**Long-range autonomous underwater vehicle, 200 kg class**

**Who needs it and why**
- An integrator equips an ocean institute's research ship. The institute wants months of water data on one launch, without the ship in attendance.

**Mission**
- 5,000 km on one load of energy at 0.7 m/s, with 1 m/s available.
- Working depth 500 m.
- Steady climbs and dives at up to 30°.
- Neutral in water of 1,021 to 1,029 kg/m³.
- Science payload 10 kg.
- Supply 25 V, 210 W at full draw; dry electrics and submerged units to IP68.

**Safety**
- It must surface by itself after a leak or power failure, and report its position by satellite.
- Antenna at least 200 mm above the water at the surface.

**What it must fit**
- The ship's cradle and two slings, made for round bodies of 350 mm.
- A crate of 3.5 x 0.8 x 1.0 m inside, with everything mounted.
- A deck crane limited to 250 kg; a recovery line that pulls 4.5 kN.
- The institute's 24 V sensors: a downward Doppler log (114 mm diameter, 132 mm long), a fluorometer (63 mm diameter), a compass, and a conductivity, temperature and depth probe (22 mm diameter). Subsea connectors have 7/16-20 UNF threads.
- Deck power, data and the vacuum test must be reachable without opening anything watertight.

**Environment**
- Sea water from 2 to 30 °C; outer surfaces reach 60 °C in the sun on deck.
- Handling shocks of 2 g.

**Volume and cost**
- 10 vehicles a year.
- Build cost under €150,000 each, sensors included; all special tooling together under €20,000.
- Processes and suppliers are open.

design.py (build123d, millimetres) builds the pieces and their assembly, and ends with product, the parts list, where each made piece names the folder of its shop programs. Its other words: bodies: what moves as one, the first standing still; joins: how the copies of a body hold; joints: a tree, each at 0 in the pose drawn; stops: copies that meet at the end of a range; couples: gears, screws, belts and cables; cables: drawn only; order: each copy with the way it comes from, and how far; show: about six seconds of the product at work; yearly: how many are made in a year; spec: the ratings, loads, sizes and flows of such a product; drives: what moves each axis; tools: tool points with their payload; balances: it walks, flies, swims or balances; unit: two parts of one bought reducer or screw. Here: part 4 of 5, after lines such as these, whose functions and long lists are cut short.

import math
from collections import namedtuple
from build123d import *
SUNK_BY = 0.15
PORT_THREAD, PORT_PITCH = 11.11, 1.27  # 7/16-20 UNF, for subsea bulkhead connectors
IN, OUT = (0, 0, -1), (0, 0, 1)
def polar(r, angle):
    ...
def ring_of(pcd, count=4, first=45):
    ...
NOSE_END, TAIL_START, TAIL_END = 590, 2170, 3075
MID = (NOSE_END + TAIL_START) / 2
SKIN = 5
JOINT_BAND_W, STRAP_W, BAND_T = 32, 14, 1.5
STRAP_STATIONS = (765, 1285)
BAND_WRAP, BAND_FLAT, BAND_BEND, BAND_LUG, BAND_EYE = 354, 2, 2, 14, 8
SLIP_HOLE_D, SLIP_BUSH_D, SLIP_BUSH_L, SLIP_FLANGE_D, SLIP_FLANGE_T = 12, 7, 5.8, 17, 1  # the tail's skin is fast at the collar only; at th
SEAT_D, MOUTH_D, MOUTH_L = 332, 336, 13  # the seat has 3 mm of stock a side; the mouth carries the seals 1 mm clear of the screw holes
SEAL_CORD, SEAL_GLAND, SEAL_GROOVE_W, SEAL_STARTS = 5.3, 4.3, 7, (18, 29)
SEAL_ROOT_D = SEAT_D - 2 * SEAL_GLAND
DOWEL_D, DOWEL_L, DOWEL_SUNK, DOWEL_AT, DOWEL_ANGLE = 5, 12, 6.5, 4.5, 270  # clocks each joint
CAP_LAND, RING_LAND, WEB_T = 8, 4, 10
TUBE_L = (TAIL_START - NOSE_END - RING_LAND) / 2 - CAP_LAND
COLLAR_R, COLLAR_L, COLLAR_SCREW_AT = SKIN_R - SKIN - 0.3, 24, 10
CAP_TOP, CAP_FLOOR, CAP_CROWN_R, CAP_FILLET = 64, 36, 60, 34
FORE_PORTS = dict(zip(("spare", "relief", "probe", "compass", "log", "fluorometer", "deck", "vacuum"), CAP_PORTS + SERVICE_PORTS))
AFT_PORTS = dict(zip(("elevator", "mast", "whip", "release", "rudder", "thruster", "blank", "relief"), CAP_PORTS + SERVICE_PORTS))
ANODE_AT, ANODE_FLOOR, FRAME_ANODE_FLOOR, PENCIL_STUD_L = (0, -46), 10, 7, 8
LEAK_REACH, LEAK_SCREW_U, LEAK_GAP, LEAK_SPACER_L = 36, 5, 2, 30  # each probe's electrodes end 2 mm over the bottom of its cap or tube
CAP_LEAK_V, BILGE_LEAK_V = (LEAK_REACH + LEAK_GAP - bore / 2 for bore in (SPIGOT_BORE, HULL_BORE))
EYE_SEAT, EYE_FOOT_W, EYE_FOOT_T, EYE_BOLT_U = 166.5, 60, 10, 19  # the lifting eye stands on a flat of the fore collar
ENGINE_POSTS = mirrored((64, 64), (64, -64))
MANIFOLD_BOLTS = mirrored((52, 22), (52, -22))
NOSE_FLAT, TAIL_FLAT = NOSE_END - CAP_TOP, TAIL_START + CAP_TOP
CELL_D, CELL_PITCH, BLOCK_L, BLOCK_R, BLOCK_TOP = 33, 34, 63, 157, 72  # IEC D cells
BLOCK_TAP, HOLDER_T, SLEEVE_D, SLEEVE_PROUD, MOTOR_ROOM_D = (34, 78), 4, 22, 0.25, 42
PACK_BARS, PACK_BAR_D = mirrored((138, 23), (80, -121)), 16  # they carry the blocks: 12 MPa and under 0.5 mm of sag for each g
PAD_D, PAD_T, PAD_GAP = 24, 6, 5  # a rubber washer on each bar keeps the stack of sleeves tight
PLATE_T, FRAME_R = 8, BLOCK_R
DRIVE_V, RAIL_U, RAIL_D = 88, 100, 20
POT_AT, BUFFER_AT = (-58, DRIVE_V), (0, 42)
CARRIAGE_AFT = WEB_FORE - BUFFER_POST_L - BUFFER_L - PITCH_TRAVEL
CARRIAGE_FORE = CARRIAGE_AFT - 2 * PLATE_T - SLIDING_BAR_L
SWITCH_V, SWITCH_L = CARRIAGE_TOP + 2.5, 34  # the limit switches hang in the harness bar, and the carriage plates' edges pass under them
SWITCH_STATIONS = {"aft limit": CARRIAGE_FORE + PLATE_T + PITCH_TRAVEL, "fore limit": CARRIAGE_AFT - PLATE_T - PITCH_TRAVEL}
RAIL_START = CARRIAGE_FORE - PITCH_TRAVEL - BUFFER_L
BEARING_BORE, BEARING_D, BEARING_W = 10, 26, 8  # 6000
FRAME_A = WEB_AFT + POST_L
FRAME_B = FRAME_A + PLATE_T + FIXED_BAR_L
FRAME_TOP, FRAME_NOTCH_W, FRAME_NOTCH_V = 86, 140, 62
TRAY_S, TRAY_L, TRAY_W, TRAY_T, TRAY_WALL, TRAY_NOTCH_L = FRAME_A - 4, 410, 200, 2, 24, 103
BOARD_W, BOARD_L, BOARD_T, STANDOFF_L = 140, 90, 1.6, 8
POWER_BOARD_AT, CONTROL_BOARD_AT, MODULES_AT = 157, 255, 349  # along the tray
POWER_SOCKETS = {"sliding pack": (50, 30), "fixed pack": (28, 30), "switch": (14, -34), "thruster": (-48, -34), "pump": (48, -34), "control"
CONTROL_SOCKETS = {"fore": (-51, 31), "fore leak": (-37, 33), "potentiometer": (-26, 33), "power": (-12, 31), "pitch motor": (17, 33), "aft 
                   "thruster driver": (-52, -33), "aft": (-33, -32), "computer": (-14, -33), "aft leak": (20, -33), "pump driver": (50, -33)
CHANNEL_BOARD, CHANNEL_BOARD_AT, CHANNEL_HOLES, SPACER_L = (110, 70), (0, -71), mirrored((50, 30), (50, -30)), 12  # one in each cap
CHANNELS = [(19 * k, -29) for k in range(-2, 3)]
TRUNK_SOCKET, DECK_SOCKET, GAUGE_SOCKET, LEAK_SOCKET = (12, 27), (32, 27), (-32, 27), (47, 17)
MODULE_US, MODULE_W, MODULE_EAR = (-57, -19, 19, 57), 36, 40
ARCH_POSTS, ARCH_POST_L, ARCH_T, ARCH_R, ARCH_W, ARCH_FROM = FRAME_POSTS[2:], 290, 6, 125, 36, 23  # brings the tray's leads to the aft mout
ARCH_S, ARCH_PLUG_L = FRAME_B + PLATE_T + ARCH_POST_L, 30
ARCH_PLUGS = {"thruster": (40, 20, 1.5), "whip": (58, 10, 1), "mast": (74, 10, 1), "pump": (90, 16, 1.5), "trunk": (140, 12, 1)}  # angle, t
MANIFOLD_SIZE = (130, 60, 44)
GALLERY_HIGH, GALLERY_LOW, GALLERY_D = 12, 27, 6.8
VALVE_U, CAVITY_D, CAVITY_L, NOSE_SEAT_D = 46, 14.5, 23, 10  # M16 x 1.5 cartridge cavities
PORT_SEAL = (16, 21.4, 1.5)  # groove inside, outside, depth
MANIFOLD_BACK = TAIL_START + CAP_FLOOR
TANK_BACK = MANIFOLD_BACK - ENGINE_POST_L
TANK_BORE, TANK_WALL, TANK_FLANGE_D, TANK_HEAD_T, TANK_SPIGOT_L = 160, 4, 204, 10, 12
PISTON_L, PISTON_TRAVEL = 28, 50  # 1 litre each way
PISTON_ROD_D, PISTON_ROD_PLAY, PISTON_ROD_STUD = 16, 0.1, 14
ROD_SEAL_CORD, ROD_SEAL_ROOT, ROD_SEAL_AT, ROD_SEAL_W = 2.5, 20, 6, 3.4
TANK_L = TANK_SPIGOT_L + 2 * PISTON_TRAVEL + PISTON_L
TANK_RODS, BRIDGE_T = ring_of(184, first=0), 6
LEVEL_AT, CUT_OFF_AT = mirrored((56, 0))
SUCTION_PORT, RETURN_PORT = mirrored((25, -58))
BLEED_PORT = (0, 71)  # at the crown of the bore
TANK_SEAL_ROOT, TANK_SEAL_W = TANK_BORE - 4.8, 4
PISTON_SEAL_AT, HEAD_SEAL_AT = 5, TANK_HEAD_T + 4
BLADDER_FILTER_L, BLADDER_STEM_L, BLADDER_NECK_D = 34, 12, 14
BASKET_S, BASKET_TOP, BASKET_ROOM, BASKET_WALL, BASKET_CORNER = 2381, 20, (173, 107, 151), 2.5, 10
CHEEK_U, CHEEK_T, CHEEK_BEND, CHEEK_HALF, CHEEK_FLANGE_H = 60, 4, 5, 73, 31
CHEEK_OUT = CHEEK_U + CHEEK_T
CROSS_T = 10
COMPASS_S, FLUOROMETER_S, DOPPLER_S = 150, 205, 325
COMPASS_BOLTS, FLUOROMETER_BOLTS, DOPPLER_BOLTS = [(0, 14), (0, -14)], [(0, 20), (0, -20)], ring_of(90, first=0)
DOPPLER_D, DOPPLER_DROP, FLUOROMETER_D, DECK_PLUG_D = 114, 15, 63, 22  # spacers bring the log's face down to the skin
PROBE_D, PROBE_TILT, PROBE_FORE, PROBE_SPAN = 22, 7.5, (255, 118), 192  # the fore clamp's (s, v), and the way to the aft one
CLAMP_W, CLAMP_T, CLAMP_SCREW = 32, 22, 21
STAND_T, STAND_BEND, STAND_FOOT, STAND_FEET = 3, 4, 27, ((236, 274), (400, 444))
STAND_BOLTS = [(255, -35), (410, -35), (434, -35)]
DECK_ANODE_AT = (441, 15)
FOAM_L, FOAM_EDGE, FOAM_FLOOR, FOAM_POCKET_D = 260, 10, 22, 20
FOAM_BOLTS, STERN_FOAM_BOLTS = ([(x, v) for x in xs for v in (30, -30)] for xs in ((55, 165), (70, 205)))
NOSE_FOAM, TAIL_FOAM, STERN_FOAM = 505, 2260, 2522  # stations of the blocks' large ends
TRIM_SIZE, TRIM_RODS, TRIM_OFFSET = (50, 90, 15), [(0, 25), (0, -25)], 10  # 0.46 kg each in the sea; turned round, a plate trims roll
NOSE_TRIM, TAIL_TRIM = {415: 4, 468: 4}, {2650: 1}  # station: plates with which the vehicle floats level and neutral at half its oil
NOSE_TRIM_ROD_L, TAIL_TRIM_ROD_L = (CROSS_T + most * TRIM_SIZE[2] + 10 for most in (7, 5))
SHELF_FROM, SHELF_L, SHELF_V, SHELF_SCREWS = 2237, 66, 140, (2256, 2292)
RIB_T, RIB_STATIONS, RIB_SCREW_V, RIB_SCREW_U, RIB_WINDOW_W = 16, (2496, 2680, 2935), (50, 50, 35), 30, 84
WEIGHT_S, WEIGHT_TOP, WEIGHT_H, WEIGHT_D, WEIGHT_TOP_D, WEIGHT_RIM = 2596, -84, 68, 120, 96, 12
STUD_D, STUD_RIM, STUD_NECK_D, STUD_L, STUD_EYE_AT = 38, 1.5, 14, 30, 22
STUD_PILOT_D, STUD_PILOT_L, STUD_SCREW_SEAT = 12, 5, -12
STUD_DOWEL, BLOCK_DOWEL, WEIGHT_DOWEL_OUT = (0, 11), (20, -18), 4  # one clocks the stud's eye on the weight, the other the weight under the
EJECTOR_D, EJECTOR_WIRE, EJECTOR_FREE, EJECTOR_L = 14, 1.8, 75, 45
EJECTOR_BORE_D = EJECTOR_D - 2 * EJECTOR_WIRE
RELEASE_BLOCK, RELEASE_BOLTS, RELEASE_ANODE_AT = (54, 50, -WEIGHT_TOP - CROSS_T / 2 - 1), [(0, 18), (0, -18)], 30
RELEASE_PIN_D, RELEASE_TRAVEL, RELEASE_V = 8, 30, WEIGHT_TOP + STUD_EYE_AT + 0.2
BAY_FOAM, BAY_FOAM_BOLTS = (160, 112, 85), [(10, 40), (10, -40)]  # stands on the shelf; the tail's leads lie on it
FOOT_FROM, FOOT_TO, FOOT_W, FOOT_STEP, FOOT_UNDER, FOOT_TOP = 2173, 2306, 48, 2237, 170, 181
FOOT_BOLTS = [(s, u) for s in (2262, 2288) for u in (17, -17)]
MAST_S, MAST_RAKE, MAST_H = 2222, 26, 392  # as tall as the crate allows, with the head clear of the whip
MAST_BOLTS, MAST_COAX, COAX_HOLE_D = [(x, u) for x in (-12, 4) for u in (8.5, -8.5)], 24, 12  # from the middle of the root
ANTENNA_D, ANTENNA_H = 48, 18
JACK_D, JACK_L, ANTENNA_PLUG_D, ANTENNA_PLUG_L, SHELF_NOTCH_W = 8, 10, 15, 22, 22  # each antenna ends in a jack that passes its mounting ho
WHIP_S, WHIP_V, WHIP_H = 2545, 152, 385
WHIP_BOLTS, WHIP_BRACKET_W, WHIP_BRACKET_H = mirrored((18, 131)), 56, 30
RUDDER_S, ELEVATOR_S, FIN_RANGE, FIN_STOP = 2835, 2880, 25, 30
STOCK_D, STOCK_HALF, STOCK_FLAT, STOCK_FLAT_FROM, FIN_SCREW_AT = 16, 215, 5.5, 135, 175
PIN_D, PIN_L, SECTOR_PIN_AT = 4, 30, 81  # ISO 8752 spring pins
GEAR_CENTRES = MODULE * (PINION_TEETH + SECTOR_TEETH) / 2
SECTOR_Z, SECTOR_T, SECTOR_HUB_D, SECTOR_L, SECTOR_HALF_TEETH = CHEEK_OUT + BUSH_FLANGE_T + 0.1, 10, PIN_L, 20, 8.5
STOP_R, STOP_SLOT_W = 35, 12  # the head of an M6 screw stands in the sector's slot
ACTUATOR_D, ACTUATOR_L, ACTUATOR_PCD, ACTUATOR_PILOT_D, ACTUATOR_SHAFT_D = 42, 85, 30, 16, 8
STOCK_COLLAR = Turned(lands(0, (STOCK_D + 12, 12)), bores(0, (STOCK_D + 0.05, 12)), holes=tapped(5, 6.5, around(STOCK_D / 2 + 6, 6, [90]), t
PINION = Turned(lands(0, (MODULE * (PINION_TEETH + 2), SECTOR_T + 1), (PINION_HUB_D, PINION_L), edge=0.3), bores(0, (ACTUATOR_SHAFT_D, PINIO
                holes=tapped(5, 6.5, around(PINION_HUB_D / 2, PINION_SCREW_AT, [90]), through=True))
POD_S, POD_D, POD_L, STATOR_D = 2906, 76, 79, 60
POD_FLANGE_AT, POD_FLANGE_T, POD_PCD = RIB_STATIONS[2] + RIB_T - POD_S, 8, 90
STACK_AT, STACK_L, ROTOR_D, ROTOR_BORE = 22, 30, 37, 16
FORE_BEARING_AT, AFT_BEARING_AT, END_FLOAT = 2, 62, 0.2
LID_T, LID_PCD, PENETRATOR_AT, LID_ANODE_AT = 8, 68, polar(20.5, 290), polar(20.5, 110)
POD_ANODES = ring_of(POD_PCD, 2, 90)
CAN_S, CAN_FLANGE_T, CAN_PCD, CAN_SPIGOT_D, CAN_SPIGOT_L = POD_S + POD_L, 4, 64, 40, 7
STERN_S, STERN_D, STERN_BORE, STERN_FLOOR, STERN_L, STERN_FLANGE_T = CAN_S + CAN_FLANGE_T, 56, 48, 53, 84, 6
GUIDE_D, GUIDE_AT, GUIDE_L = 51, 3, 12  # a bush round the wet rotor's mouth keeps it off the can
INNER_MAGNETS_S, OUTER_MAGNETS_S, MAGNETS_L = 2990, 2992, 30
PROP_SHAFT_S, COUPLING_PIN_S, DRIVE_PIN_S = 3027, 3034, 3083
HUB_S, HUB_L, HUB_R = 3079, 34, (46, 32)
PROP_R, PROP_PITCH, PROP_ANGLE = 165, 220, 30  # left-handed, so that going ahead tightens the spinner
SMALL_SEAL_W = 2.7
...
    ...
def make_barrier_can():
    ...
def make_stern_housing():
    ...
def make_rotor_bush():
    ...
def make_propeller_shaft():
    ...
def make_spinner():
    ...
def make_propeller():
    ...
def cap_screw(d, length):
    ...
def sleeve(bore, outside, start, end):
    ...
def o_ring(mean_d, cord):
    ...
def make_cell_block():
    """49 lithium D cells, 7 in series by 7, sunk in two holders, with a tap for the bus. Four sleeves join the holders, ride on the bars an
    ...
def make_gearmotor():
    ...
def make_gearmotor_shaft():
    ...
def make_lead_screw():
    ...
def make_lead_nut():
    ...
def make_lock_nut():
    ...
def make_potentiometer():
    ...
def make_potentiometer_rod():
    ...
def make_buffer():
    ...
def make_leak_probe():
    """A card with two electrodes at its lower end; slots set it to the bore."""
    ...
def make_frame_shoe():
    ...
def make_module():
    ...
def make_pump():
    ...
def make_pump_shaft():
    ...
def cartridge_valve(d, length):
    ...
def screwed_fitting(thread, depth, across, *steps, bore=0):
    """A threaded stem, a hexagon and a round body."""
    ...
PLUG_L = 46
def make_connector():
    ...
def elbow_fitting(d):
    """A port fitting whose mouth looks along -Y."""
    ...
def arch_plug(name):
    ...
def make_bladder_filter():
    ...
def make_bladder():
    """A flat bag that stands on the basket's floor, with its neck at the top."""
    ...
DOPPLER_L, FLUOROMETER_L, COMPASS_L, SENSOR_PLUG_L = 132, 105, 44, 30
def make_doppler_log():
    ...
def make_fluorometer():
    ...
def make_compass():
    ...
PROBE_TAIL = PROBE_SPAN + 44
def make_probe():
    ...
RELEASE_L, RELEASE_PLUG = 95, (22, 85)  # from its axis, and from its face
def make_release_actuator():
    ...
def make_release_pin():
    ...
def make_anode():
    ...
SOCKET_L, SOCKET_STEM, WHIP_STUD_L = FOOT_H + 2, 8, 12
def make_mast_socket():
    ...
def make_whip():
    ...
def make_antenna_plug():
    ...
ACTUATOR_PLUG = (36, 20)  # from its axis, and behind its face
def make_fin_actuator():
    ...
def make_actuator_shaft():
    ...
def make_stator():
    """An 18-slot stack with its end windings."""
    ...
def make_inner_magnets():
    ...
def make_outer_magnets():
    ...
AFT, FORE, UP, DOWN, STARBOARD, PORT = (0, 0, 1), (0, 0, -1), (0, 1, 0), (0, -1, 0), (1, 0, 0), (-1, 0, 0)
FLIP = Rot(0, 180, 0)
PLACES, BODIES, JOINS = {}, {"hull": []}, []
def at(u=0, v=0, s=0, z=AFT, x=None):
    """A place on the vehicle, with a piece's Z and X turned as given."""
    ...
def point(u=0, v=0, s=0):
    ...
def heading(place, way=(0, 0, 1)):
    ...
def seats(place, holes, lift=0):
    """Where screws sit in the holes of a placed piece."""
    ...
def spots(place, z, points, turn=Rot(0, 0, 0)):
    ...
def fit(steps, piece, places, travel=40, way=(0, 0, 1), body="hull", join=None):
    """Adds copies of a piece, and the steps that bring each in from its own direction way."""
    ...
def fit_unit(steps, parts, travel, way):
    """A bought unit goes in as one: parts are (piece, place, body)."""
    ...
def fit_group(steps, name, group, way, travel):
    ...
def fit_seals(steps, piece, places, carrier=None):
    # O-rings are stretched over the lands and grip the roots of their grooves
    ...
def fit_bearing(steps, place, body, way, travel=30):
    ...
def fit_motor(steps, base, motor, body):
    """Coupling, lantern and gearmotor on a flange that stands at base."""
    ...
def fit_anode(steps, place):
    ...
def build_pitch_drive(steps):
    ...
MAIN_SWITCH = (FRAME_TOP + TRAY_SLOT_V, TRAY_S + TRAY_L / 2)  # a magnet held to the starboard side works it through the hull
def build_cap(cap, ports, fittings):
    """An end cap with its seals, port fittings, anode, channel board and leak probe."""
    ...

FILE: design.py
def build_engine(steps):
    """With the piston at the head, the circuit is drawn empty of air at the tank's fill valve, and takes its oil at the manifold's."""
    block, tank = at(s=MANIFOLD_BACK, z=FORE), at(s=TANK_BACK, z=FORE)
    group, face = [], block * Pos(0, 0, MANIFOLD_FACE)
    fit(group, "Manifold", block)
    fit(group, "Port seal", block * Pos(0, 0, PORT_SEAL[2] / 2), 10, IN)
    ends = seats(block, GALLERIES)
    fit(group, "Gallery plug", ends[0])
    fit(group, "Fill valve", ends[1])
    fit(group, "Hose nipple", ends[2:])
    fit(group, "Return valve", face * Pos(*CAVITIES[0]))
    fit(group, "Relief valve", face * Pos(*CAVITIES[2]))
    fit_unit(group, [("Pump", face, "hull"), ("Pump shaft", face, "pump")], 40, OUT)
    fit_motor(group, face, "Pump motor", "pump")
    fit_group(steps, "manifold", group, FORE, 100)
    fit(steps, "Cap screw M5x55", spots(face, 0, MANIFOLD_BOLTS), 70)
    fit(steps, "Engine post", spots(block, 0, ENGINE_POSTS))
    group = []
    fit(group, "Tank head", tank)
    fit_seals(group, "Tank seal", [(tank * Pos(0, 0, HEAD_SEAL_AT + TANK_SEAL_W / 2), "hull")])
    fit(group, "Piston guide", tank * Pos(0, 0, TANK_HEAD_T + TANK_SPIGOT_L))
    for piece, port in (("Suction filter", SUCTION_PORT), ("Hose nipple", RETURN_PORT), ("Fill valve", BLEED_PORT)):
        fit(group, piece, tank * Pos(*port) * FLIP)
    fit_group(steps, "tank head", group, FORE, 80)
    fit(steps, "Cap screw M6x20", spots(tank, TANK_HEAD_T, ENGINE_POSTS))
    fit(steps, "Tank barrel", tank * Pos(0, 0, TANK_HEAD_T))
    group, piston = [], tank * Pos(0, 0, TANK_HEAD_T + TANK_SPIGOT_L + PISTON_TRAVEL)
    fit(group, "Tank piston", piston, body="tank piston")
    fit_seals(group, "Tank seal", [(piston * Pos(0, 0, PISTON_SEAL_AT + TANK_SEAL_W / 2), "tank piston")])
    fit_seals(group, "Guide seal", [(piston * Pos(0, 0, ROD_SEAL_AT + ROD_SEAL_W / 2), "tank piston")])
    fit_group(steps, "piston", group, FORE, 110)
    bridge = tank * Pos(0, 0, TANK_HEAD_T + TANK_L)
    fit(steps, "Tank rod", spots(tank, 0, TANK_RODS, FLIP), way=IN)
    group = []
    fit(group, "Tank bridge", bridge)
    fit(group, "Level sensor", bridge * Pos(*LEVEL_AT, BRIDGE_T))
    fit(group, "Cut-off switch", bridge * Pos(*CUT_OFF_AT, BRIDGE_T))
    fit(group, "Thin nut M12x1", spots(bridge, 0, [LEVEL_AT, CUT_OFF_AT], FLIP), 20)
    fit_group(steps, "bridge", group, FORE, 40)
    fit(steps, "Lock nut M6", spots(bridge, BRIDGE_T, TANK_RODS), 20)


def close_hull(steps):
    tubes = at(s=NOSE_END + CAP_LAND), at(s=MID + RING_LAND / 2)
    fit(steps, "Hull tube", tubes[0], TUBE_L, IN)
    fit(steps, "Hull tube", tubes[1], TUBE_L)
    fore, aft = at(s=NOSE_END, z=FORE), at(s=TAIL_START)
    group = build_cap(fore, {name: at(*port, NOSE_FLAT, FORE) for name, port in FORE_PORTS.items()},
                      {"Connector": ["spare", "probe", "compass", "log", "fluorometer"], "Hull relief valve": ["relief"], "Deck connector": ["deck"], "Vacuum port": ["vacuum"]})
    fit(group, "Depth sensor", fore * Pos(0, 0, CAP_TOP))
    fit_group(steps, "fore cap", group, FORE, 100)
    group = build_cap(aft, {name: at(*port, TAIL_FLAT) for name, port in AFT_PORTS.items()},
                      {"Connector": ["rudder"], "Elevator connector": ["elevator"], "Release connector": ["release"], "Thruster connector": ["thruster"],
                       "Coax connector": ["mast"], "Whip connector": ["whip"], "Hull relief valve": ["relief"], "Port blank": ["blank"]})
    fit(group, "Bladder filter", aft * Pos(0, 0, CAP_TOP))
    fit(group, "Bladder", aft * Pos(0, 0, CAP_TOP + BLADDER_FILTER_L))
    build_engine(group)
    fit_group(steps, "aft cap", group, AFT, 380)
    fit(steps, "Sunk screw M5x16", [seat for tube in tubes for seat in seats(tube, TUBE_HOLES)], 30)


def fit_cheeks(steps, piece, cheeks, nuts):
    for k, cheek in enumerate(cheeks):
        group = []
        side = fit(group, piece, cheek)
        fit(group, "Clinch nut M5", spots(cheek, 0, nuts, FLIP), 20, join=(side, "press"))
        if piece == "Tail cheek":
            fit(group, "Shaft bush", cheek * Pos(ELEVATOR_S - TAIL_FLAT, 0, CHEEK_T), join=(side, "press"))
        steps += [{"group": side, "steps": group}, {"put": ["@" + side], "from": heading(cheek), "travel": 40}]


def fit_foam(steps, piece, blocks, bolts):
    for block in blocks:
        fit(steps, piece, block)
        fit(steps, "Wide washer M5", spots(block, FOAM_FLOOR, bolts), 90)
        fit(steps, "Cap screw M5x30", spots(block, FOAM_FLOOR + 1.2, bolts), 110)


def fit_trim(steps, stacks, rod, rod_length):
    """Plates on two rods under a deck, turned to port and starboard by turns."""
    for s, count in stacks.items():
        under = at(0, -CROSS_T / 2, s, DOWN)
        fit(steps, rod, spots(under, 0.5 - CROSS_T, TRIM_RODS, FLIP), 30, IN)
        for k in range(count):
            fit(steps, "Trim weight", under * Pos(0, 0, k * TRIM_SIZE[2]) * Rot(0, 0, 180 * len(PLACES.get("Trim weight", ()))), rod_length)
        fit(steps, "Lock nut M6", spots(under, count * TRIM_SIZE[2], TRIM_RODS), rod_length)


def build_nose(steps):
    frame, deck = [], at(0, -CROSS_T / 2, 0, UP)
    under, over = at(0, -CROSS_T / 2, 0, DOWN), deck * Pos(0, 0, CROSS_T)
    fit(frame, "Nose deck", deck)
    fit(frame, "Compass", over * Pos(COMPASS_S, 0))
    fit(frame, "Cap screw M5x20", spots(under, 0, shifted(COMPASS_S, COMPASS_BOLTS)))
    fit(frame, "Fluorometer", under * Pos(FLUOROMETER_S, 0))
    fit(frame, "Cap screw M5x20", spots(over, 0, shifted(FLUOROMETER_S, FLUOROMETER_BOLTS)))
    fit(frame, "Doppler spacer", spots(under, 0, shifted(DOPPLER_S, DOPPLER_BOLTS)))
    fit(frame, "Doppler log", under * Pos(DOPPLER_S, 0, DOPPLER_DROP))
    fit(frame, "Cap screw M5x35", spots(over, 0, shifted(DOPPLER_S, DOPPLER_BOLTS)))
    fit_trim(frame, NOSE_TRIM, "Nose trim rod", NOSE_TRIM_ROD_L)
    fit_anode(frame, over * Pos(*DECK_ANODE_AT))
    group, stand = [], at(-CLAMP_W / 2, 0, 0, PORT)
    web = fit(group, "Probe stand", stand)
    fit(group, "Clinch nut M5", spots(stand, STAND_T, STAND_NUTS), 20, join=(web, "press"))
    fit_group(frame, "probe stand", group, UP, 60)
    fit(frame, "Cap screw M5x12", spots(over, STAND_T, STAND_BOLTS))
    group, axis = [], at(0, PROBE_FORE[1], PROBE_FORE[0]) * Rot(-PROBE_TILT, 0, 0)
    probe = fit(group, "CTD probe", axis)
    clamps = [axis * Pos(0, 0, way - CLAMP_T / 2) for way in (0, PROBE_SPAN)]
    fit(group, "Probe clamp", clamps[0], 60, IN, join=(probe, "clamp"))
    fit(group, "Probe clamp", clamps[1], 70, join=(probe, "clamp"))
    fit(group, "Intake duct", axis, 30, IN, join=(probe, "glue"))  # bedded in sealant
    fit_group(frame, "probe", group, STARBOARD, 60)
    fit(frame, "Cap screw M5x40", [seat for clamp in clamps for seat in seats(clamp, CLAMP_HOLES)], 50)
    cheeks = [at(side[0] * CHEEK_U, 0, NOSE_FLAT, side, FORE) for side in (STARBOARD, PORT)]
    fit_cheeks(frame, "Nose cheek", cheeks, NOSE_FOAM_NUTS)
    fit(frame, "Sunk screw M4x16", [seat for cheek in cheeks for seat in seats(cheek, [hole for hole in NOSE_CHEEK_HOLES if hole.sink])])
    fit_group(steps, "nose frame", frame, FORE, 100)
    fit(steps, "Cap screw M6x16", spots(at(s=NOSE_FLAT, z=FORE), CHEEK_T, CHEEK_BOLTS))
    fit_foam(steps, "Nose foam", [cheek * Pos(NOSE_FLAT - NOSE_FOAM, 0, CHEEK_T) for cheek in cheeks], FOAM_BOLTS)
    shell, halves = [], (at(z=UP), at(z=DOWN))
    top = fit(shell, "Nose top", halves[0])
    belly, ledge = [], []
    skin = fit(belly, "Nose belly", halves[1], join=(top, "glue"))  # solvent-cemented into one shell
    rim = fit(ledge, "Hatch frame", halves[1], join=(skin, "glue"))
    fit(ledge, "Insert M4", seats(halves[1], HATCH_HOLES, -SKIN), 20, join=(rim, "press"))
    fit_group(belly, "hatch frame", ledge, UP, 60)
    fit_group(shell, "belly", belly, DOWN, 40)
    fit_group(steps, "nose shell", shell, FORE, 500)
    fit(steps, "Sunk screw M5x16", [seat for half in halves for seat in seats(half, NOSE_HOLES)], 30)
    fit(steps, "Hatch", halves[1])
    fit(steps, "Sunk screw M4x16", seats(halves[1], HATCH_HOLES), 30)
    eye = at(0, EYE_SEAT, NOSE_END - COLLAR_L / 2, PORT)
    fit(steps, "Lifting eye", eye, way=(0, 1, 0))
    fit(steps, "Sunk screw M8x20", seats(eye, EYE_HOLES))


def build_release(steps):
    group, shelf, block = [], at(0, -CROSS_T / 2, WEIGHT_S, UP), at(0, -CROSS_T / 2, WEIGHT_S, DOWN)
    fit(group, "Release shelf", shelf)
    fit(group, "Release block", block)
    fit(group, "Sunk screw M5x20", spots(shelf, CROSS_T - SUNK_BY, RELEASE_BOLTS))
    fit_anode(group, *seats(block, RELEASE_ANODE_HOLE))
    fit_foam(group, "Bay foam", [shelf * Pos(0, 0, CROSS_T)], BAY_FOAM_BOLTS)
    fit_trim(group, TAIL_TRIM, "Tail trim rod", TAIL_TRIM_ROD_L)
    fit_group(steps, "release", group, PORT, 140)
    mouth = at(0, RELEASE_V, WEIGHT_S - RELEASE_BLOCK[0] / 2, FORE, UP)
    fit_unit(steps, [("Release actuator", mouth, "hull"), ("Release pin", mouth, "release pin")], 90, OUT)


def fit_weight(steps):
    """The weight goes up against its spring, which presses with 84 N and throws it clear."""
    group, body, top = [], "drop weight", at(0, WEIGHT_TOP, WEIGHT_S, UP)
    weight = fit(group, "Drop weight", top, body=body)
    fit(group, "Dowel", spots(top, WEIGHT_DOWEL_OUT - DOWEL_L, [STUD_DOWEL, BLOCK_DOWEL]), 20, body=body, join=(weight, "press"))
    stud = fit(group, "Weight stud", top, body=body)
    fit(group, "Cap screw M6x20", top * Pos(0, 0, STUD_SCREW_SEAT) * FLIP, 90, body=body)
    fit(group, "Ejector spring", top * Pos(0, 0, STUD_L), body=body, join=(stud, "press"))
    fit_group(steps, "weight", group, DOWN, 180)
    steps[-1]["aside"] = {"Release pin-1": heading(at(), (0, 0, -RELEASE_TRAVEL))}


def fit_stop(steps, axis, screw, plate_t):
    stop = axis * Pos(STOP_R, 0, CHEEK_OUT)
    fit(steps, screw, stop)
    fit(steps, "Lock nut M6", stop * Pos(0, 0, -plate_t) * FLIP, 25)


def fit_steering(steps, axis, body):
    """axis: Z along the stock toward its drive, X forward."""
    stock = fit(steps, "Fin stock", axis, STOCK_HALF + 80, body=body)
    sector = axis * Pos(0, 0, SECTOR_Z)
    fit(steps, "Sector", sector, STOCK_HALF, body=body)
    fit(steps, "Spring pin", seats(sector, SECTOR_PIN_HOLE, -PIN_L), 35, body=body, join=(stock, "press"))
    collar = axis * FLIP * Pos(0, 0, SECTOR_Z)
    fit(steps, "Stock collar", collar, STOCK_HALF, body=body)
    fit(steps, "Set screw M5x6", seats(collar, STOCK_COLLAR.holes), 20, body=body)
    pinion = axis * Pos(GEAR_CENTRES, 0, SECTOR_Z - 0.5)
    fit(steps, "Pinion", pinion, body=body + " pinion")
    fit(steps, "Set screw M5x6", seats(pinion, PINION.holes, -0.5), 20, body=body + " pinion")


def fit_actuator(steps, axis, body):
    face = axis * Pos(GEAR_CENTRES, 0, CHEEK_U)
    fit_unit(steps, [("Fin actuator", face, "hull"), ("Fin actuator shaft", face, body + " pinion")], 30, IN)
    fit(steps, "Sunk screw M4x10", spots(face, CHEEK_T - SUNK_BY, ring_of(ACTUATOR_PCD)))


def fit_fins(steps, piece, axis, body):
    for side in (axis * Rot(0, 0, 180), axis * FLIP):
        fit(steps, piece, side, 150, body=body)
        fit(steps, "Sunk screw M5x16", seats(side, FIN_SCREW_HOLE), 30, body=body)


def build_thruster(steps):
    group, pod, spin = [], at(s=POD_S), Rot(0, 0, PROP_ANGLE)
    housing = fit(group, "Motor pod", pod)
    fit(group, "Stator", pod * Pos(0, 0, STACK_AT), 70, IN, join=(housing, "glue"))
    rotor, body = [], "propeller"
    shaft = fit(rotor, "Motor shaft", pod, body=body)
    fit(rotor, "Rotor", pod * Pos(0, 0, STACK_AT), 100, body=body, join=(shaft, "glue"))
    for z, way in ((FORE_BEARING_AT, IN), (AFT_BEARING_AT, OUT)):
        JOINS.append([fit_bearing(rotor, pod * Pos(0, 0, z), body, way, 60)[1], shaft, "press"])
    fit_group(group, "rotor", rotor, FORE, 120)
    lid = []
    fit(lid, "Pod lid", pod)
    fit_seals(lid, "Lid seal", [(pod * Pos(0, 0, LID_SEAL_AT + SMALL_SEAL_W / 2), "hull")])
    fit(lid, "Penetrator", spots(pod, -LID_T, [PENETRATOR_AT], FLIP))
    fit(lid, "Pod anode", spots(pod, -LID_T, [LID_ANODE_AT], FLIP))
    fit_group(group, "pod lid", lid, FORE, 30)
    fit(group, "Cap screw M3x16", seats(pod, POD_LID.holes[:4]))
    fit(group, "Inner magnets", at(s=INNER_MAGNETS_S), body=body, join=(shaft, "glue"))
    can = []
    fit(can, "Barrier can", at(s=CAN_S))
    fit_seals(can, "Can seal", [(at(s=CAN_S + CAN_SEAL_AT + SMALL_SEAL_W / 2), "hull")])
    fit_group(group, "can", can, AFT, 50)
    wet, stern = [], at(s=STERN_S)
    carrier = fit(wet, "Stern housing", stern)
    fit(wet, "Shaft bush", [stern * Pos(0, 0, STERN_FLOOR) * FLIP, stern * Pos(0, 0, STERN_L)], 70, join=(carrier, "press"))
    fit(wet, "Rotor bush", stern * Pos(0, 0, GUIDE_AT), 30, IN, join=(carrier, "press"))
    # The motor turns the wet shaft through the can at 1:1 and slips at about 4.5 N m; both sides of the coupling are one body here
    fit(wet, "Outer magnets", at(s=OUTER_MAGNETS_S) * spin, 60, IN, body, join=("Inner magnets-1", "magnet"))
    wet_shaft = fit(wet, "Propeller shaft", at(s=PROP_SHAFT_S) * spin, 60, body=body)
    pins = seats(at(s=PROP_SHAFT_S) * spin, PROP_SHAFT.holes, -(PIN_L + STOCK_D) / 2)
    fit(wet, "Spring pin", pins, 45, body=body, join=(wet_shaft, "press"))
    fit_group(group, "wet end", wet, AFT, 50)
    fit(group, "Cap screw M4x20", spots(stern, STERN_FLANGE_T, ring_of(CAN_PCD, first=0)))
    fit_group(steps, "thruster", group, AFT, 100)
    fit(steps, "Cap screw M5x20", seats(pod, POD.holes[-4:]))
    fit(steps, "Pod anode", spots(pod, POD_FLANGE_AT + POD_FLANGE_T, POD_ANODES))


def fit_cheek_screws(steps, cheeks, screws):
    for cheek in cheeks:
        fit(steps, "Sunk screw M4x16", spots(cheek, CHEEK_T - SUNK_BY, screws))


def close_bladder_bay(steps, cheeks):
    """The cap's plugs are mated while the bay is still open above and below. Then the basket goes up round the bladder, and the shelves go in."""
    group, middle = [], at(0, 0, BASKET_S, UP)
    basket = fit(group, "Bladder basket", middle)
    fit(group, "Insert M4", seats(middle, BASKET_INSERTS), 20, join=(basket, "press"))
    fit_group(steps, "basket", group, DOWN, 190)
    fit_cheek_screws(steps, cheeks, TAIL_BASKET_SCREWS)
    fit(steps, "Basket lid", middle * Pos(0, 0, BASKET_TOP), 150)
    fit(steps, "Cap screw M4x10", spots(middle, BASKET_TOP + BASKET_WALL, BASKET_LUGS))
    shelves = [at(0, SHELF_V, SHELF_FROM, UP), at(0, -SHELF_V, SHELF_FROM, DOWN)]
    fit(steps, "Mast shelf", shelves)
    fit_cheek_screws(steps, cheeks, TAIL_SHELF_SCREWS)
    # The cheeks' screws, in bare countersinks and threads, bond every aluminium member of the frame to this anode
    fit(steps, "Anode", shelves[1] * Pos(0, 0, CROSS_T))
    fit(steps, "Cap screw M5x16", spots(shelves[1], CROSS_T + 8, shifted(-SHELF_FROM, FOOT_BOLTS)))


def build_tail(steps):
    frame, rudder, elevator = [], at(0, 0, RUDDER_S, UP, FORE), at(0, 0, ELEVATOR_S, STARBOARD, FORE)
    cheeks = [at(side[0] * CHEEK_U, 0, TAIL_FLAT, side) for side in (STARBOARD, PORT)]
    fit_cheeks(frame, "Tail cheek", cheeks[:1], TAIL_FOAM_NUTS)
    fit_stop(frame, elevator, "Cap screw M6x16", CHEEK_T)
    fit_actuator(frame, elevator, "elevators")
    ribs = [at(s=s) for s in RIB_STATIONS]
    for name, place in zip(("Fore rib", "Middle rib", "Stern rib"), ribs):
        fit(frame, name, place, way=(-1, 0, 0))
    build_release(frame)
    bracket = at(0, WHIP_V, RIB_STATIONS[0] + RIB_T, DOWN)
    fit(frame, "Whip bracket", bracket, way=(1, 0, 0))
    fit(frame, "Cap screw M4x16", spots(ribs[0], RIB_T + STAND_T, WHIP_BOLTS))
    for side in (rudder, rudder * Rot(180, 0, 0)):
        group = []
        member = fit(group, "Rudder plate", side * Pos(0, 0, RUDDER_PLATE_V))
        fit(group, "Shaft bush", side * Pos(0, 0, CHEEK_OUT), join=(member, "press"))
        if side is rudder:
            fit_stop(group, rudder, "Cap screw M6x20", CROSS_T)
            fit_actuator(group, rudder, "rudders")
        frame += [{"group": member, "steps": group}, {"put": ["@" + member], "from": heading(side), "travel": 110}]
    fit_cheek_screws(frame, cheeks[:1], TAIL_FRAME_SCREWS)
    fit_cheeks(frame, "Tail cheek", cheeks[1:], TAIL_FOAM_NUTS)
    fit_cheek_screws(frame, cheeks[1:], TAIL_FRAME_SCREWS)
    fit_steering(frame, rudder, "rudders")
    fit_steering(frame, elevator, "elevators")
    build_thruster(frame)
    fit(frame, "Whip antenna", at(0, WHIP_V, WHIP_S, UP))
    fit(frame, "Thin nut M10", bracket * Pos(WHIP_REACH, 0, STAND_T), 22)
    fit(frame, "Antenna plug", bracket * Pos(WHIP_REACH, 0, WHIP_STUD_L), 15)
    fit_group(steps, "tail frame", frame, AFT, 300)
    fit(steps, "Cap screw M6x16", spots(at(s=TAIL_FLAT), CHEEK_T, CHEEK_BOLTS))
    close_bladder_bay(steps, cheeks)
    for piece, s, bolts in (("Tail foam", TAIL_FOAM, FOAM_BOLTS), ("Stern foam", STERN_FOAM, STERN_FOAM_BOLTS)):
        fit_foam(steps, piece, [cheek * Pos(s - TAIL_FLAT, 0, CHEEK_T) for cheek in cheeks], bolts)
    for name, half in (("Tail top", at(z=UP)), ("Tail belly", at(z=DOWN))):
        fit(steps, name, half, WHIP_V + WHIP_H + 10)
        fit(steps, "Sunk screw M5x16", seats(half, TAIL_COLLAR_HOLES), 30)
        bushes = seats(half, TAIL_RIB_HOLES, -SKIN - 0.3)
        fit(steps, "Fairing bush", bushes, 20)
        fit(steps, "Button screw M4x16", [bush * Pos(0, 0, SLIP_BUSH_L + SLIP_FLANGE_T) for bush in bushes], 30)
    build_mast(steps)
    fit_fins(steps, "Rudder", rudder, "rudders")
    fit_fins(steps, "Elevator", elevator, "elevators")
    fit(steps, "Propeller", at(s=HUB_S) * Rot(0, 0, PROP_ANGLE), 60, body="propeller")
    spinner = at(s=HUB_S + HUB_L)
    fit(steps, "Spinner", spinner, body="propeller")
    fit(steps, "Set screw M4x10", seats(spinner, SPINNER_LOCK, -3), 30, body="propeller")


def build_mast(steps):
    group, root, foot = [], at(0, FOOT_TOP, MAST_S, UP), at(0, FOOT_BASE, MAST_S, UP)
    blade = fit(group, "Mast", root)
    fit(group, "Insert M5", spots(root, 0, MAST_BOLTS, FLIP), 20, join=(blade, "press"))  # melted in with an iron
    fit(group, "Mast socket", root * Pos(MAST_COAX, 0), 20, IN, join=(blade, "glue"))
    fit(group, "Satellite antenna", root * Pos(MAST_HEAD_X, 0, ANTENNA_SEAT), join=(blade, "glue"))
    fit(group, "Mast lid", root * Pos(MAST_HEAD_X, 0, MAST_RIM), join=(blade, "glue"))  # the head and the lead's way are potted; the resin is not drawn
    fit(group, "Mast foot", foot, way=IN)
    fit(group, "Sunk screw M5x20", seats(foot, FOOT_SUNK_HOLES))
    # The plug is drawn up through the shelf's notch on its slack, screwed on in the open, and goes down with the mast
    fit(group, "Antenna plug", root * Pos(MAST_COAX, 0, -SOCKET_L) * FLIP)
    fit_group(steps, "mast", group, UP, 60)
    fit(steps, "Cap screw M5x40", spots(foot, FOOT_H, shifted(-MAST_S, FOOT_BOLTS)), 50)


def fit_bands(steps):
    """The wide bands cover the joint screws; the crane's slings go round the tubes, and its tag line to the eye."""
    bands = [("Joint band", MID), ("Strap", STRAP_STATIONS[1]), ("Strap", STRAP_STATIONS[0]), ("Joint band", NOSE_END + JOINT_BAND_W / 2)]
    for piece, s in bands:
        place = at(s=s) * Rot(0, 0, 180)
        fit(steps, piece, place, s + 20, IN, join=("Hull tube-1", "clamp"))
        lugs = [place * Plane((side * (BAND_GAP + BAND_T), BAND_KNEE.Y + BAND_EYE, 0), z_dir=(side, 0, 0)).location for side in (1, -1)]
        fit(steps, "Cap screw M5x20", lugs[0], 30)
        fit(steps, "Lock nut M5", lugs[1], 20)


ORDER = []
for stage in (build_pitch_drive, close_hull, fit_bands, build_nose, build_tail, fit_weight):
    stage(ORDER)

# ================================================================ cables

def lead(d, *corners, finish="black rubber"):
    """A cable along straight runs with round bends; a corner is (u, v, s), with a body's name after it if it moves."""
    places = [Vector(corner[:3]) for corner in corners]
    runs = [b - a for a, b in zip(places, places[1:])]
    knot = lambda k, place, run: [(*corners[k], "hull")[3], point(*place), heading(at(), tuple(run.normalized()))]
    through = [knot(0, places[0], runs[0])]
    for k, (before, after) in enumerate(zip(runs, runs[1:]), 1):
        reach = max(3.6 * d * math.tan(math.radians(before.get_angle(after) / 2)), 1.5 * d)
        through += [knot(k, places[k] - before.normalized() * reach, before), knot(k, places[k] + after.normalized() * reach, after)]
    return {"d": d, "finish": finish, "through": through + [knot(-1, places[-1], runs[-1])]}


BOARD_V, MODULE_V, MODULE_S = FRAME_TOP + STANDOFF_L + BOARD_T, FRAME_TOP + TRAY_T + 20, TRAY_S + MODULES_AT
THRUSTER_DRIVER, COMPUTER, MODEM, PUMP_DRIVER = MODULE_US
GREY, RED_WIRE, WHITE = "grey plastic", "red plastic", "white plastic"
LEAK_LEAD_AT = 10  # under a probe's screws


def into_board(name, height):
    """The last two corners of a lead that drops into a socket."""
    (x, y), middle = (POWER_SOCKETS[name], POWER_BOARD_AT) if name in POWER_SOCKETS else (CONTROL_SOCKETS[name], CONTROL_BOARD_AT)
    return [(x, v, TRAY_S + middle - y) for v in (height, BOARD_V)]


def into_module(u, height, along):
    return [(u, v, MODULE_S + along) for v in (height, MODULE_V)]


def into_cap(socket, s):
    """The last two corners of a lead that comes from the station s to a socket of the nearer channel board."""
    way, floor = (1, NOSE_END - CAP_FLOOR) if s < MID else (-1, MANIFOLD_BACK)
    return [(way * socket[0], CHANNEL_BOARD_AT[1] + socket[1], station) for station in (s, floor + way * (SPACER_L + BOARD_T))]

def to_arch(name, lane):
    """The last corners of a lead of the aft cap. Its slack lets the cap out by 200 mm, and its plug is 30 mm inside the mouth."""
    plug, turn = polar(ARCH_R, ARCH_PLUGS[name][0]), MANIFOLD_BACK - 17
    return [(*lane, turn), (*plug, turn), (*plug, ARCH_S + ARCH_T + ARCH_PLUG_L)]


def from_arch(name):
    return [(*polar(ARCH_R, ARCH_PLUGS[name][0]), s) for s in (ARCH_S - 4, 1990)]


def tray_cables():
    moving, (tap_u, tap_v), loop_s = "pitch mass", BLOCK_TAP, CARRIAGE_AFT - PLATE_T - 1.5 * BLOCK_L
    trunk, leak = (-53, 118), (-46, 124)
    from_switch = lambda name, u: [*[(0, v, SWITCH_STATIONS[name]) for v in (SWITCH_V + SWITCH_L, 156)], (u - 47, 156, 1262), (u - 26, 128, 1305), (u, 126, 1350), (u, 126, 1450)]
    fore_probe, aft_probe, leak_v = RAIL_START - PLATE_T - BOARD_T, FRAME_B + PLATE_T + BOARD_T, BILGE_LEAK_V - LEAK_LEAD_AT
    return [
        lead(6, (*BLOCK_TAP, CARRIAGE_FORE + PLATE_T + BLOCK_L / 2, moving), (*BLOCK_TAP, CARRIAGE_AFT - PLATE_T - BLOCK_L / 2, moving), finish=RED_WIRE),
        lead(5, (tap_u, tap_v + 6, loop_s, moving), (tap_u, 104, loop_s, moving), (tap_u, 104, loop_s - 130, moving), (tap_u, 144, loop_s - 130), (tap_u, 144, 1290), (50, 117, 1345),
             *into_board("sliding pack", 117), finish=RED_WIRE),
        lead(5, (*BLOCK_TAP, FRAME_B - BLOCK_L / 2), (*BLOCK_TAP, FRAME_A - 26), (30, 120, FRAME_A - 26), *into_board("fixed pack", 120), finish=RED_WIRE),
        # The fore trunk is laid before the tube goes on; its loop lets the cap out by 400 mm, to be unplugged at the channel board
        lead(5, *into_cap(TRUNK_SOCKET, 650)[::-1], (12, 100, 650), (12, 100, 690), (-53, -80, 690), (-53, -80, 728), (*trunk, 728), (*trunk, 1450), (-60, 124, 1540), (-60, 124, 1615),
             *into_board("fore", 124), finish=GREY),
        lead(3, (0, leak_v, fore_probe), (0, leak_v, 735), (-110, -20, 735), (-76, 134, 735), (*leak, 735), (*leak, 1450), *into_board("fore leak", 124), finish=WHITE),
        lead(3, *from_switch("fore limit", 54), (57, 126, 1620), *into_board("fore limit", 126), finish=WHITE),
        lead(3, *from_switch("aft limit", 46), (44, 134, 1510), *into_board("aft limit", 134), finish=WHITE),
        lead(3, (POT_AT[0], DRIVE_V + 9, 1480), (POT_AT[0], 108, 1480), (-30, 132, 1500), *into_board("potentiometer", 132), finish=WHITE),
        lead(5, (0, DRIVE_V + 16, 1505), (0, 128, 1505), *into_board("pitch motor", 128), finish=GREY),
        lead(3, (0, leak_v, aft_probe), *[(*polar(-leak_v, angle), 1875) for angle in range(270, 119, -30)], (-30, 142, 1875), (0, 142, 1830), (0, 134, 1750),
             *into_board("aft leak", 134), finish=WHITE),
        lead(3, (TRAY_W / 2 - 10, *MAIN_SWITCH), (76, *MAIN_SWITCH), (62, 112, MAIN_SWITCH[1]), (40, 112, MAIN_SWITCH[1]), *into_board("switch", 112), finish=WHITE),
        lead(4, *into_board("control", 116)[::-1], *into_board("power", 116), finish=RED_WIRE),
        lead(5, *into_board("thruster", 132)[::-1], (-62, 132, 1700), *into_module(THRUSTER_DRIVER - 5, 132, -8), finish=RED_WIRE),
        lead(4, *into_board("pump", 134)[::-1], (62, 134, 1700), *into_module(PUMP_DRIVER + 5, 134, -8), finish=RED_WIRE),
        lead(3, *into_board("thruster driver", 121)[::-1], *into_module(THRUSTER_DRIVER, 121, -25), finish=WHITE),
        lead(3, *into_board("pump driver", 121)[::-1], *into_module(PUMP_DRIVER, 121, -25), finish=WHITE),
        lead(3, *into_board("computer", 121)[::-1], *into_module(COMPUTER, 121, -20), finish=WHITE),
        lead(3, *into_module(COMPUTER, 121, 0)[::-1], *into_module(MODEM, 121, 0), finish=WHITE),
        lead(6, *from_arch("thruster"), (50, 108, 1950), (-45, 112, 1930), (-50, 116, 1870), (THRUSTER_DRIVER, 134, 1835), *into_module(THRUSTER_DRIVER, 134, 20), finish=GREY),
        lead(3, *from_arch("whip"), *into_module(MODEM + 8, 126, 20), finish=GREY),
        lead(3, *from_arch("mast"), *into_module(MODEM - 8, 126, 20), finish=GREY),
        lead(5, *from_arch("pump"), (10, 136, 1930), (PUMP_DRIVER, 136, 1860), *into_module(PUMP_DRIVER, 136, 20), finish=GREY),
        lead(5, *from_arch("trunk"), (-62, 128, 1935), (-36, 124, 1880), *into_board("aft", 124), finish=GREY),
    ]


def cap_cables():
    fore, aft = ({name: (*port, s) for name, port in ports.items()} for ports, s in ((FORE_PORTS, NOSE_FLAT + 16), (AFT_PORTS, TAIL_FLAT - 16)))
    forward = lambda stem, s: [stem, (*stem[:2], s)]
    gauges, (cut_off_u, _), valve = TANK_BACK - TANK_HEAD_T - TANK_L - BRIDGE_T - 11, CUT_OFF_AT, MANIFOLD_BACK - MANIFOLD_FACE - 52
    past_tank = lambda angle, s: [(*polar(110, angle), station) for station in (gauges, s)]
    fore_floor, probe = NOSE_END - CAP_FLOOR, LEAK_SPACER_L + BOARD_T
    hose = lambda side, port, stem: lead(8, *[(side * u, 0, MANIFOLD_BACK - GALLERY_LOW) for u in (MANIFOLD_SIZE[0] / 2 + 18, 118)], (side * 118, 0, 2100),
                                         *[(-port[0], port[1], s) for s in (2100, TANK_BACK + stem)], finish="clear")
    return [
        *[lead(4, *forward(fore[name], s), *into_cap(socket, s), finish=GREY)
          for name, socket, s in zip(("compass", "spare", "log", "probe", "fluorometer"), CHANNELS, (600, 616, 600, 616, 600))],
        lead(4, *forward(fore["deck"], fore_floor + 7), *[(76, -74, s) for s in (fore_floor + 7, 624)], *into_cap(DECK_SOCKET, 624), finish=GREY),
        lead(3, *forward((0, 0, NOSE_FLAT + 16), 590), *into_cap(GAUGE_SOCKET, 590), finish=WHITE),
        *[lead(3, *forward((0, CAP_LEAK_V - LEAK_LEAD_AT, start), s), *into_cap(LEAK_SOCKET, s), finish=WHITE) for start, s in ((fore_floor + probe, 608), (MANIFOLD_BACK - probe, 2158))],
        *[lead(4, *forward(aft[name], s), (-40, 0, s), *into_cap(socket, s), finish=GREY) for name, socket, s in zip(("rudder", "elevator", "release"), CHANNELS[2:], (2108, 2115, 2122))],
        lead(3, (-LEVEL_AT[0], -6, gauges), (-LEVEL_AT[0], -25, gauges), *past_tank(302, 2152), *into_cap(GAUGE_SOCKET, 2152), finish=WHITE),
        lead(3, (-cut_off_u, -6, gauges), (-cut_off_u, -25, gauges), *past_tank(320, 2140), *into_cap(CHANNELS[0], 2140), finish=WHITE),
        lead(3, (6 - cut_off_u, 0, gauges), (78, 0, gauges), *past_tank(340, 2050), (VALVE_U, 0, 2050), (VALVE_U, 0, valve), finish=WHITE),
        lead(3, *forward(aft["mast"], 2085), (18, 78, 2085), *to_arch("mast", (18, 78)), finish=GREY),
        lead(3, *forward(aft["whip"], 2085), (42, 72, 2085), *to_arch("whip", (42, 72)), finish=GREY),
        lead(6, *forward(aft["thruster"], 2070), (80, 34, 2070), *to_arch("thruster", (80, 34)), finish=GREY),
        lead(5, (0, 16, 2055), (0, 60, 2055), *to_arch("pump", (0, 60)), finish=GREY),
        lead(5, *into_cap(TRUNK_SOCKET, 2080)[::-1], (-92, 24, 2080), *to_arch("trunk", (-92, 24)), finish=GREY),
        hose(-1, SUCTION_PORT, 48),
        hose(1, RETURN_PORT, 18),
    ]


def wet_cables():
    """The fore cap's deck connector and its spare one, for more payload, carry blanking plugs."""
    fore, aft = ({name: (*port, s) for name, port in ports.items()} for ports, s in ((FORE_PORTS, NOSE_FLAT - PLUG_L), (AFT_PORTS, TAIL_FLAT + PLUG_L)))
    leaving = lambda plug, way: [plug, (*plug[:2], plug[2] + way)]
    over_foam = lambda u: [(u, CROSS_T / 2 + BAY_FOAM[2] + 6, s) for s in (2480, 2700)]
    tail_s, tail_v = along_probe(PROBE_TAIL)
    plug_v, reach = SENSOR_PLUG_L - CROSS_T / 2, GEAR_CENTRES + ACTUATOR_PLUG[0]
    level, lid = CHEEK_U - ACTUATOR_PLUG[1], POD_S - LID_T
    release_s = WEIGHT_S - RELEASE_BLOCK[0] / 2 - RELEASE_PLUG[1]
    in_mast = [(0, FOOT_TOP + z, MAST_S + x) for x, _, z in ((MAST_COAX, 0, SOCKET_STEM), COAX_KNEE, COAX_TOP, (MAST_HEAD_X - 2.3, 0, ANTENNA_SEAT))]
    return [
        lead(5, *leaving(fore["probe"], -25), (46, 134, 455), (46, 134, 512), (0, tail_v + 3, 512), (0, tail_v, tail_s)),
        lead(5, *leaving(fore["fluorometer"], -180), (0, 62, FLUOROMETER_S), (0, plug_v, FLUOROMETER_S)),
        lead(5, *leaving(fore["compass"], -255), (0, 96, COMPASS_S), (0, CROSS_T / 2 + COMPASS_L + 14, COMPASS_S)),
        lead(6, fore["log"], (*FORE_PORTS["log"], DOPPLER_S), (0, plug_v - DOPPLER_DROP, DOPPLER_S)),
        lead(3, *leaving(aft["mast"], 100), (20, 114, aft["mast"][2] + 100), (0, 114, COAX_S), (0, FOOT_TOP - SOCKET_L - ANTENNA_PLUG_L, COAX_S)),
        lead(3, *in_mast),
        lead(3, *leaving(aft["whip"], 120), (0, 105, 2470), (0, 105, WHIP_S), (0, WHIP_V - WHIP_STUD_L - ANTENNA_PLUG_L, WHIP_S)),
        lead(6, *leaving(aft["rudder"], 90), *over_foam(0), (0, level, 2700), (0, level, RUDDER_S - reach)),
        lead(6, *leaving(aft["elevator"], 90), *over_foam(-20), (-24, 0, 2722), (level, 0, 2725), (level, 0, ELEVATOR_S - reach)),
        lead(7, *leaving(aft["thruster"], 90), *over_foam(20), (32, -30, 2704), (32, -30, 2820), (*PENETRATOR_AT, 2860), (*PENETRATOR_AT, lid - 20)),
        lead(5, aft["release"], (*AFT_PORTS["release"], release_s), (0, 0, release_s), (0, RELEASE_V + RELEASE_PLUG[0], release_s)),
        lead(4, (*PENETRATOR_AT, lid + 12), (*PENETRATOR_AT, POD_S + STACK_AT - 6), finish=RED_WIRE),
    ]


def copies(piece, shape):
    return [place * shape for place in PLACES[piece]]


if __name__ == "__main__":
    assembly = Compound(children=[
        *copies("Hull tube", make_hull_tube()),  # Hull tube
        *copies("End cap", make_end_cap()),  # End cap
        *copies("Joint ring", make_joint_ring()),  # Joint ring
        *copies("Lifting eye", make_lifting_eye()),  # Lifting eye
        *copies("Joint band", make_joint_band()),  # Joint band
        *copies("Strap", make_strap()),  # Strap
        *copies("Nose top", make_nose_top()),  # Nose top
        *copies("Nose belly", make_nose_belly()),  # Nose belly
        *copies("Tail top", make_tail_top()),  # Tail top
        *copies("Tail belly", make_tail_belly()),  # Tail belly
        *copies("Hatch", make_hatch()),  # Hatch
        *copies("Hatch frame", make_hatch_frame()),  # Hatch frame
        *copies("Fairing bush", make_fairing_bush()),  # Fairing bush
        *copies("Rail", make_rail()),  # Rail
        *copies("Harness bar", make_harness_bar()),  # Harness bar
        *copies("Sliding pack bar", make_sliding_pack_bar()),  # Sliding pack bar
        *copies("Fixed pack bar", make_fixed_pack_bar()),  # Fixed pack bar
        *copies("Buffer post", make_buffer_post()),  # Buffer post
        *copies("Rail bush", make_rail_bush()),  # Rail bush
        *copies("Rail frame", make_rail_frame()),  # Rail frame
        *copies("Carriage fore plate", make_carriage_fore_plate()),  # Carriage fore plate
        *copies("Carriage aft plate", make_carriage_aft_plate()),  # Carriage aft plate
        *copies("Screw housing", make_screw_housing()),  # Screw housing
        *copies("Motor lantern", make_motor_lantern()),  # Motor lantern
        *copies("Coupling", make_coupling()),  # Coupling
        *copies("Frame post", make_frame_post()),  # Frame post
        *copies("Pack frame", make_pack_frame()),  # Pack frame
        *copies("Tray", make_tray()),  # Tray
        *copies("Power board", make_power_board()),  # Power board
        *copies("Control board", make_control_board()),  # Control board
        *copies("Channel board", make_channel_board()),  # Channel board
        *copies("Arch post", make_arch_post()),  # Arch post
        *copies("Plug arch", make_plug_arch()),  # Plug arch
        *copies("Manifold", make_manifold()),  # Manifold
        *copies("Engine post", make_engine_post()),  # Engine post
        *copies("Tank head", make_tank_head()),  # Tank head
        *copies("Tank barrel", make_tank_barrel()),  # Tank barrel
        *copies("Tank piston", make_tank_piston()),  # Tank piston
        *copies("Tank bridge", make_tank_bridge()),  # Tank bridge
        *copies("Piston guide", make_piston_guide()),  # Piston guide
        *copies("Bladder basket", make_bladder_basket()),  # Bladder basket
        *copies("Basket lid", make_basket_lid()),  # Basket lid
        *copies("Nose cheek", make_nose_cheek()),  # Nose cheek
        *copies("Nose deck", make_nose_deck()),  # Nose deck
        *copies("Probe stand", make_probe_stand()),  # Probe stand
        *copies("Probe clamp", make_probe_clamp()),  # Probe clamp
        *copies("Intake duct", make_intake_duct()),  # Intake duct
        *copies("Trim weight", make_trim_weight()),  # Trim weight
        *copies("Release shelf", make_release_shelf()),  # Release shelf
        *copies("Release block", make_release_block()),  # Release block
        *copies("Drop weight", make_drop_weight()),  # Drop weight
        *copies("Weight stud", make_weight_stud()),  # Weight stud
        *copies("Nose foam", make_nose_foam()),  # Nose foam
        *copies("Tail foam", make_tail_foam()),  # Tail foam
        *copies("Stern foam", make_stern_foam()),  # Stern foam
        *copies("Bay foam", make_bay_foam()),  # Bay foam
        *copies("Tail cheek", make_tail_cheek()),  # Tail cheek
        *copies("Mast shelf", make_mast_shelf()),  # Mast shelf
        *copies("Fore rib", make_fore_rib()),  # Fore rib
        *copies("Middle rib", make_middle_rib()),  # Middle rib
        *copies("Stern rib", make_stern_rib()),  # Stern rib
        *copies("Mast foot", make_mast_foot()),  # Mast foot
        *copies("Mast", make_mast()),  # Mast
        *copies("Mast lid", make_mast_lid()),  # Mast lid
        *copies("Whip bracket", make_whip_bracket()),  # Whip bracket
        *copies("Rudder plate", make_rudder_plate()),  # Rudder plate
        *copies("Fin stock", make_fin_stock()),  # Fin stock
        *copies("Shaft bush", make_shaft_bush()),  # Shaft bush
        *copies("Stock collar", make_stock_collar()),  # Stock collar
        *copies("Sector", make_sector()),  # Sector
        *copies("Pinion", make_pinion()),  # Pinion
        *copies("Rudder", make_rudder()),  # Rudder
        *copies("Elevator", make_elevator()),  # Elevator
        *copies("Motor pod", make_motor_pod()),  # Motor pod
        *copies("Pod lid", make_pod_lid()),  # Pod lid
        *copies("Motor shaft", make_motor_shaft()),  # Motor shaft
        *copies("Barrier can", make_barrier_can()),  # Barrier can
        *copies("Stern housing", make_stern_housing()),  # Stern housing
        *copies("Rotor bush", make_rotor_bush()),  # Rotor bush
        *copies("Propeller shaft", make_propeller_shaft()),  # Propeller shaft
        *copies("Propeller", make_propeller()),  # Propeller
        *copies("Spinner", make_spinner()),  # Spinner
        *copies("Cell block", make_cell_block()),  # Cell block
        *copies("Pitch motor", make_gearmotor()),  # Pitch motor
        *copies("Pitch motor shaft", make_gearmotor_shaft()),  # Pitch motor shaft
        *copies("Pump motor", make_gearmotor()),  # Pump motor
        *copies("Pump motor shaft", make_gearmotor_shaft()),  # Pump motor shaft
        *copies("Lead screw", make_lead_screw()),  # Lead screw
        *copies("Lead nut", make_lead_nut()),  # Lead nut
        *copies("Lock nut", make_lock_nut()),  # Lock nut
        *copies("Bearing outer ring", sleeve(15.7, BEARING_D, 0, BEARING_W)),  # Bearing outer ring
        *copies("Bearing inner ring", sleeve(BEARING_BORE, 15.1, 0, BEARING_W)),  # Bearing inner ring
        *copies("Potentiometer", make_potentiometer()),  # Potentiometer
        *copies("Potentiometer rod", make_potentiometer_rod()),  # Potentiometer rod
        *copies("Limit switch", round_part(0, (8, SWITCH_L))),  # Limit switch
        *copies("Leak probe", make_leak_probe()),  # Leak probe
        *copies("Buffer", make_buffer()),  # Buffer
        *copies("Pack washer", sleeve(PACK_BAR_D, PAD_D, -PAD_T / 2, PAD_T / 2)),  # Pack washer
        *copies("Frame shoe", make_frame_shoe()),  # Frame shoe
        *copies("Thruster driver", make_module()),  # Thruster driver
        *copies("Pump driver", make_module()),  # Pump driver
        *copies("Mission computer", make_module()),  # Mission computer
        *copies("Satellite modem", make_module()),  # Satellite modem
        *copies("Pump", make_pump()),  # Pump
        *copies("Pump shaft", make_pump_shaft()),  # Pump shaft
        *copies("Return valve", cartridge_valve(26, 52)),  # Return valve
        *copies("Relief valve", cartridge_valve(18, 34)),  # Relief valve
        *copies("Gallery plug", screwed_fitting(8, 7, 11)),  # Gallery plug
        *copies("Fill valve", screwed_fitting(8, 7, 12, (12, 24))),  # Fill valve
        *copies("Hose nipple", screwed_fitting(8, 7, 11, (7, 18), bore=4.5)),  # Hose nipple
        *copies("Suction filter", screwed_fitting(8, 9, 17, (20, 36), (7, 48), bore=4.5)),  # Suction filter
        *copies("Level sensor", screwed_fitting(12, BRIDGE_T + 10, 17, (12, 16))),  # Level sensor
        *copies("Cut-off switch", screwed_fitting(12, BRIDGE_T + 10, 17, (12, 16))),  # Cut-off switch
        *copies("Bladder", make_bladder()),  # Bladder
        *copies("Bladder filter", make_bladder_filter()),  # Bladder filter
        *copies("Connector", make_connector()),  # Connector
        *copies("Coax connector", make_connector()),  # Coax connector
        *copies("Whip connector", make_connector()),  # Whip connector
        *copies("Elevator connector", make_connector()),  # Elevator connector
        *copies("Release connector", make_connector()),  # Release connector
        *copies("Thruster connector", make_connector()),  # Thruster connector
        *copies("Deck connector", elbow_fitting(18)),  # Deck connector
        *copies("Thruster plug", arch_plug("thruster")),  # Thruster plug
        *copies("Pump plug", arch_plug("pump")),  # Pump plug
        *copies("Trunk plug", arch_plug("trunk")),  # Trunk plug
        *copies("Coax plug", arch_plug("mast")),  # Coax plug
        *copies("Mast socket", make_mast_socket()),  # Mast socket
        *copies("Antenna plug", make_antenna_plug()),  # Antenna plug
        *copies("Vacuum port", elbow_fitting(15)),  # Vacuum port
        *copies("Port blank", screwed_fitting(PORT_THREAD, 14, 19)),  # Port blank
        *copies("Hull relief valve", screwed_fitting(PORT_THREAD, 14, 19, (18, 26))),  # Hull relief valve
        *copies("Magnetic switch", screwed_fitting(8, 10, 14, (8, 22))),  # Magnetic switch
        *copies("Depth sensor", screwed_fitting(PORT_THREAD, 16, 19, (20, 28))),  # Depth sensor
        *copies("Doppler log", make_doppler_log()),  # Doppler log
        *copies("Fluorometer", make_fluorometer()),  # Fluorometer
        *copies("Compass", make_compass()),  # Compass
        *copies("CTD probe", make_probe()),  # CTD probe
        *copies("Release actuator", make_release_actuator()),  # Release actuator
        *copies("Release pin", make_release_pin()),  # Release pin
        *copies("Ejector spring", sleeve(EJECTOR_BORE_D, EJECTOR_D, 0, EJECTOR_L)),  # Ejector spring
        *copies("Anode", make_anode()),  # Anode
        *copies("Hull anode", round_part(0, (50, 20), bore=[(6.6, ANODE_FLOOR), (13, 20)], edge=2)),  # Hull anode
        *copies("Frame anode", round_part(0, (40, 16), bore=[(6.6, FRAME_ANODE_FLOOR), (13, 16)], edge=2)),  # Frame anode
        *copies("Pod anode", round_part(-PENCIL_STUD_L, (6, 0), (12, 30), edge=0.6)),  # Pod anode
        *copies("Whip antenna", make_whip()),  # Whip antenna
        *copies("Satellite antenna", round_part(0, (ANTENNA_D, ANTENNA_H), edge=1)),  # Satellite antenna
        *copies("Fin actuator", make_fin_actuator()),  # Fin actuator
        *copies("Fin actuator shaft", make_actuator_shaft()),  # Fin actuator shaft
        *copies("Stator", make_stator()),  # Stator
        *copies("Rotor", sleeve(ROTOR_BORE, ROTOR_D, 0, STACK_L)),  # Rotor
        *copies("Inner magnets", make_inner_magnets()),  # Inner magnets
        *copies("Outer magnets", make_outer_magnets()),  # Outer magnets
        *copies("Penetrator", screwed_fitting(10, 12, 14, (12, 20))),  # Penetrator
        *copies("Hull seal", o_ring((SEAL_ROOT_D + SEAT_D) / 2, SEAL_CORD)),  # Hull seal
        *copies("Tank seal", o_ring((TANK_SEAL_ROOT + TANK_BORE) / 2, 3)),  # Tank seal
        *copies("Guide seal", o_ring((PISTON_ROD_D + ROD_SEAL_ROOT) / 2, ROD_SEAL_CORD)),  # Guide seal
        *copies("Port seal", o_ring(18.5, 2)),  # Port seal
        *copies("Lid seal", o_ring(STATOR_D - 1.6, 2)),  # Lid seal
        *copies("Can seal", o_ring(CAN_SPIGOT_D - 1.6, 2)),  # Can seal
        *copies("Cap screw M3x6", cap_screw(3, 6)),  # Cap screw M3x6
        *copies("Cap screw M3x10", cap_screw(3, 10)),  # Cap screw M3x10
        *copies("Cap screw M3x16", cap_screw(3, 16)),  # Cap screw M3x16
        *copies("Cap screw M4x10", cap_screw(4, 10)),  # Cap screw M4x10
        *copies("Cap screw M4x16", cap_screw(4, 16)),  # Cap screw M4x16
        *copies("Cap screw M4x20", cap_screw(4, 20)),  # Cap screw M4x20
        *copies("Cap screw M5x12", cap_screw(5, 12)),  # Cap screw M5x12
        *copies("Cap screw M5x16", cap_screw(5, 16)),  # Cap screw M5x16
        *copies("Cap screw M5x20", cap_screw(5, 20)),  # Cap screw M5x20
        *copies("Cap screw M5x30", cap_screw(5, 30)),  # Cap screw M5x30
        *copies("Cap screw M5x35", cap_screw(5, 35)),  # Cap screw M5x35
        *copies("Cap screw M5x40", cap_screw(5, 40)),  # Cap screw M5x40
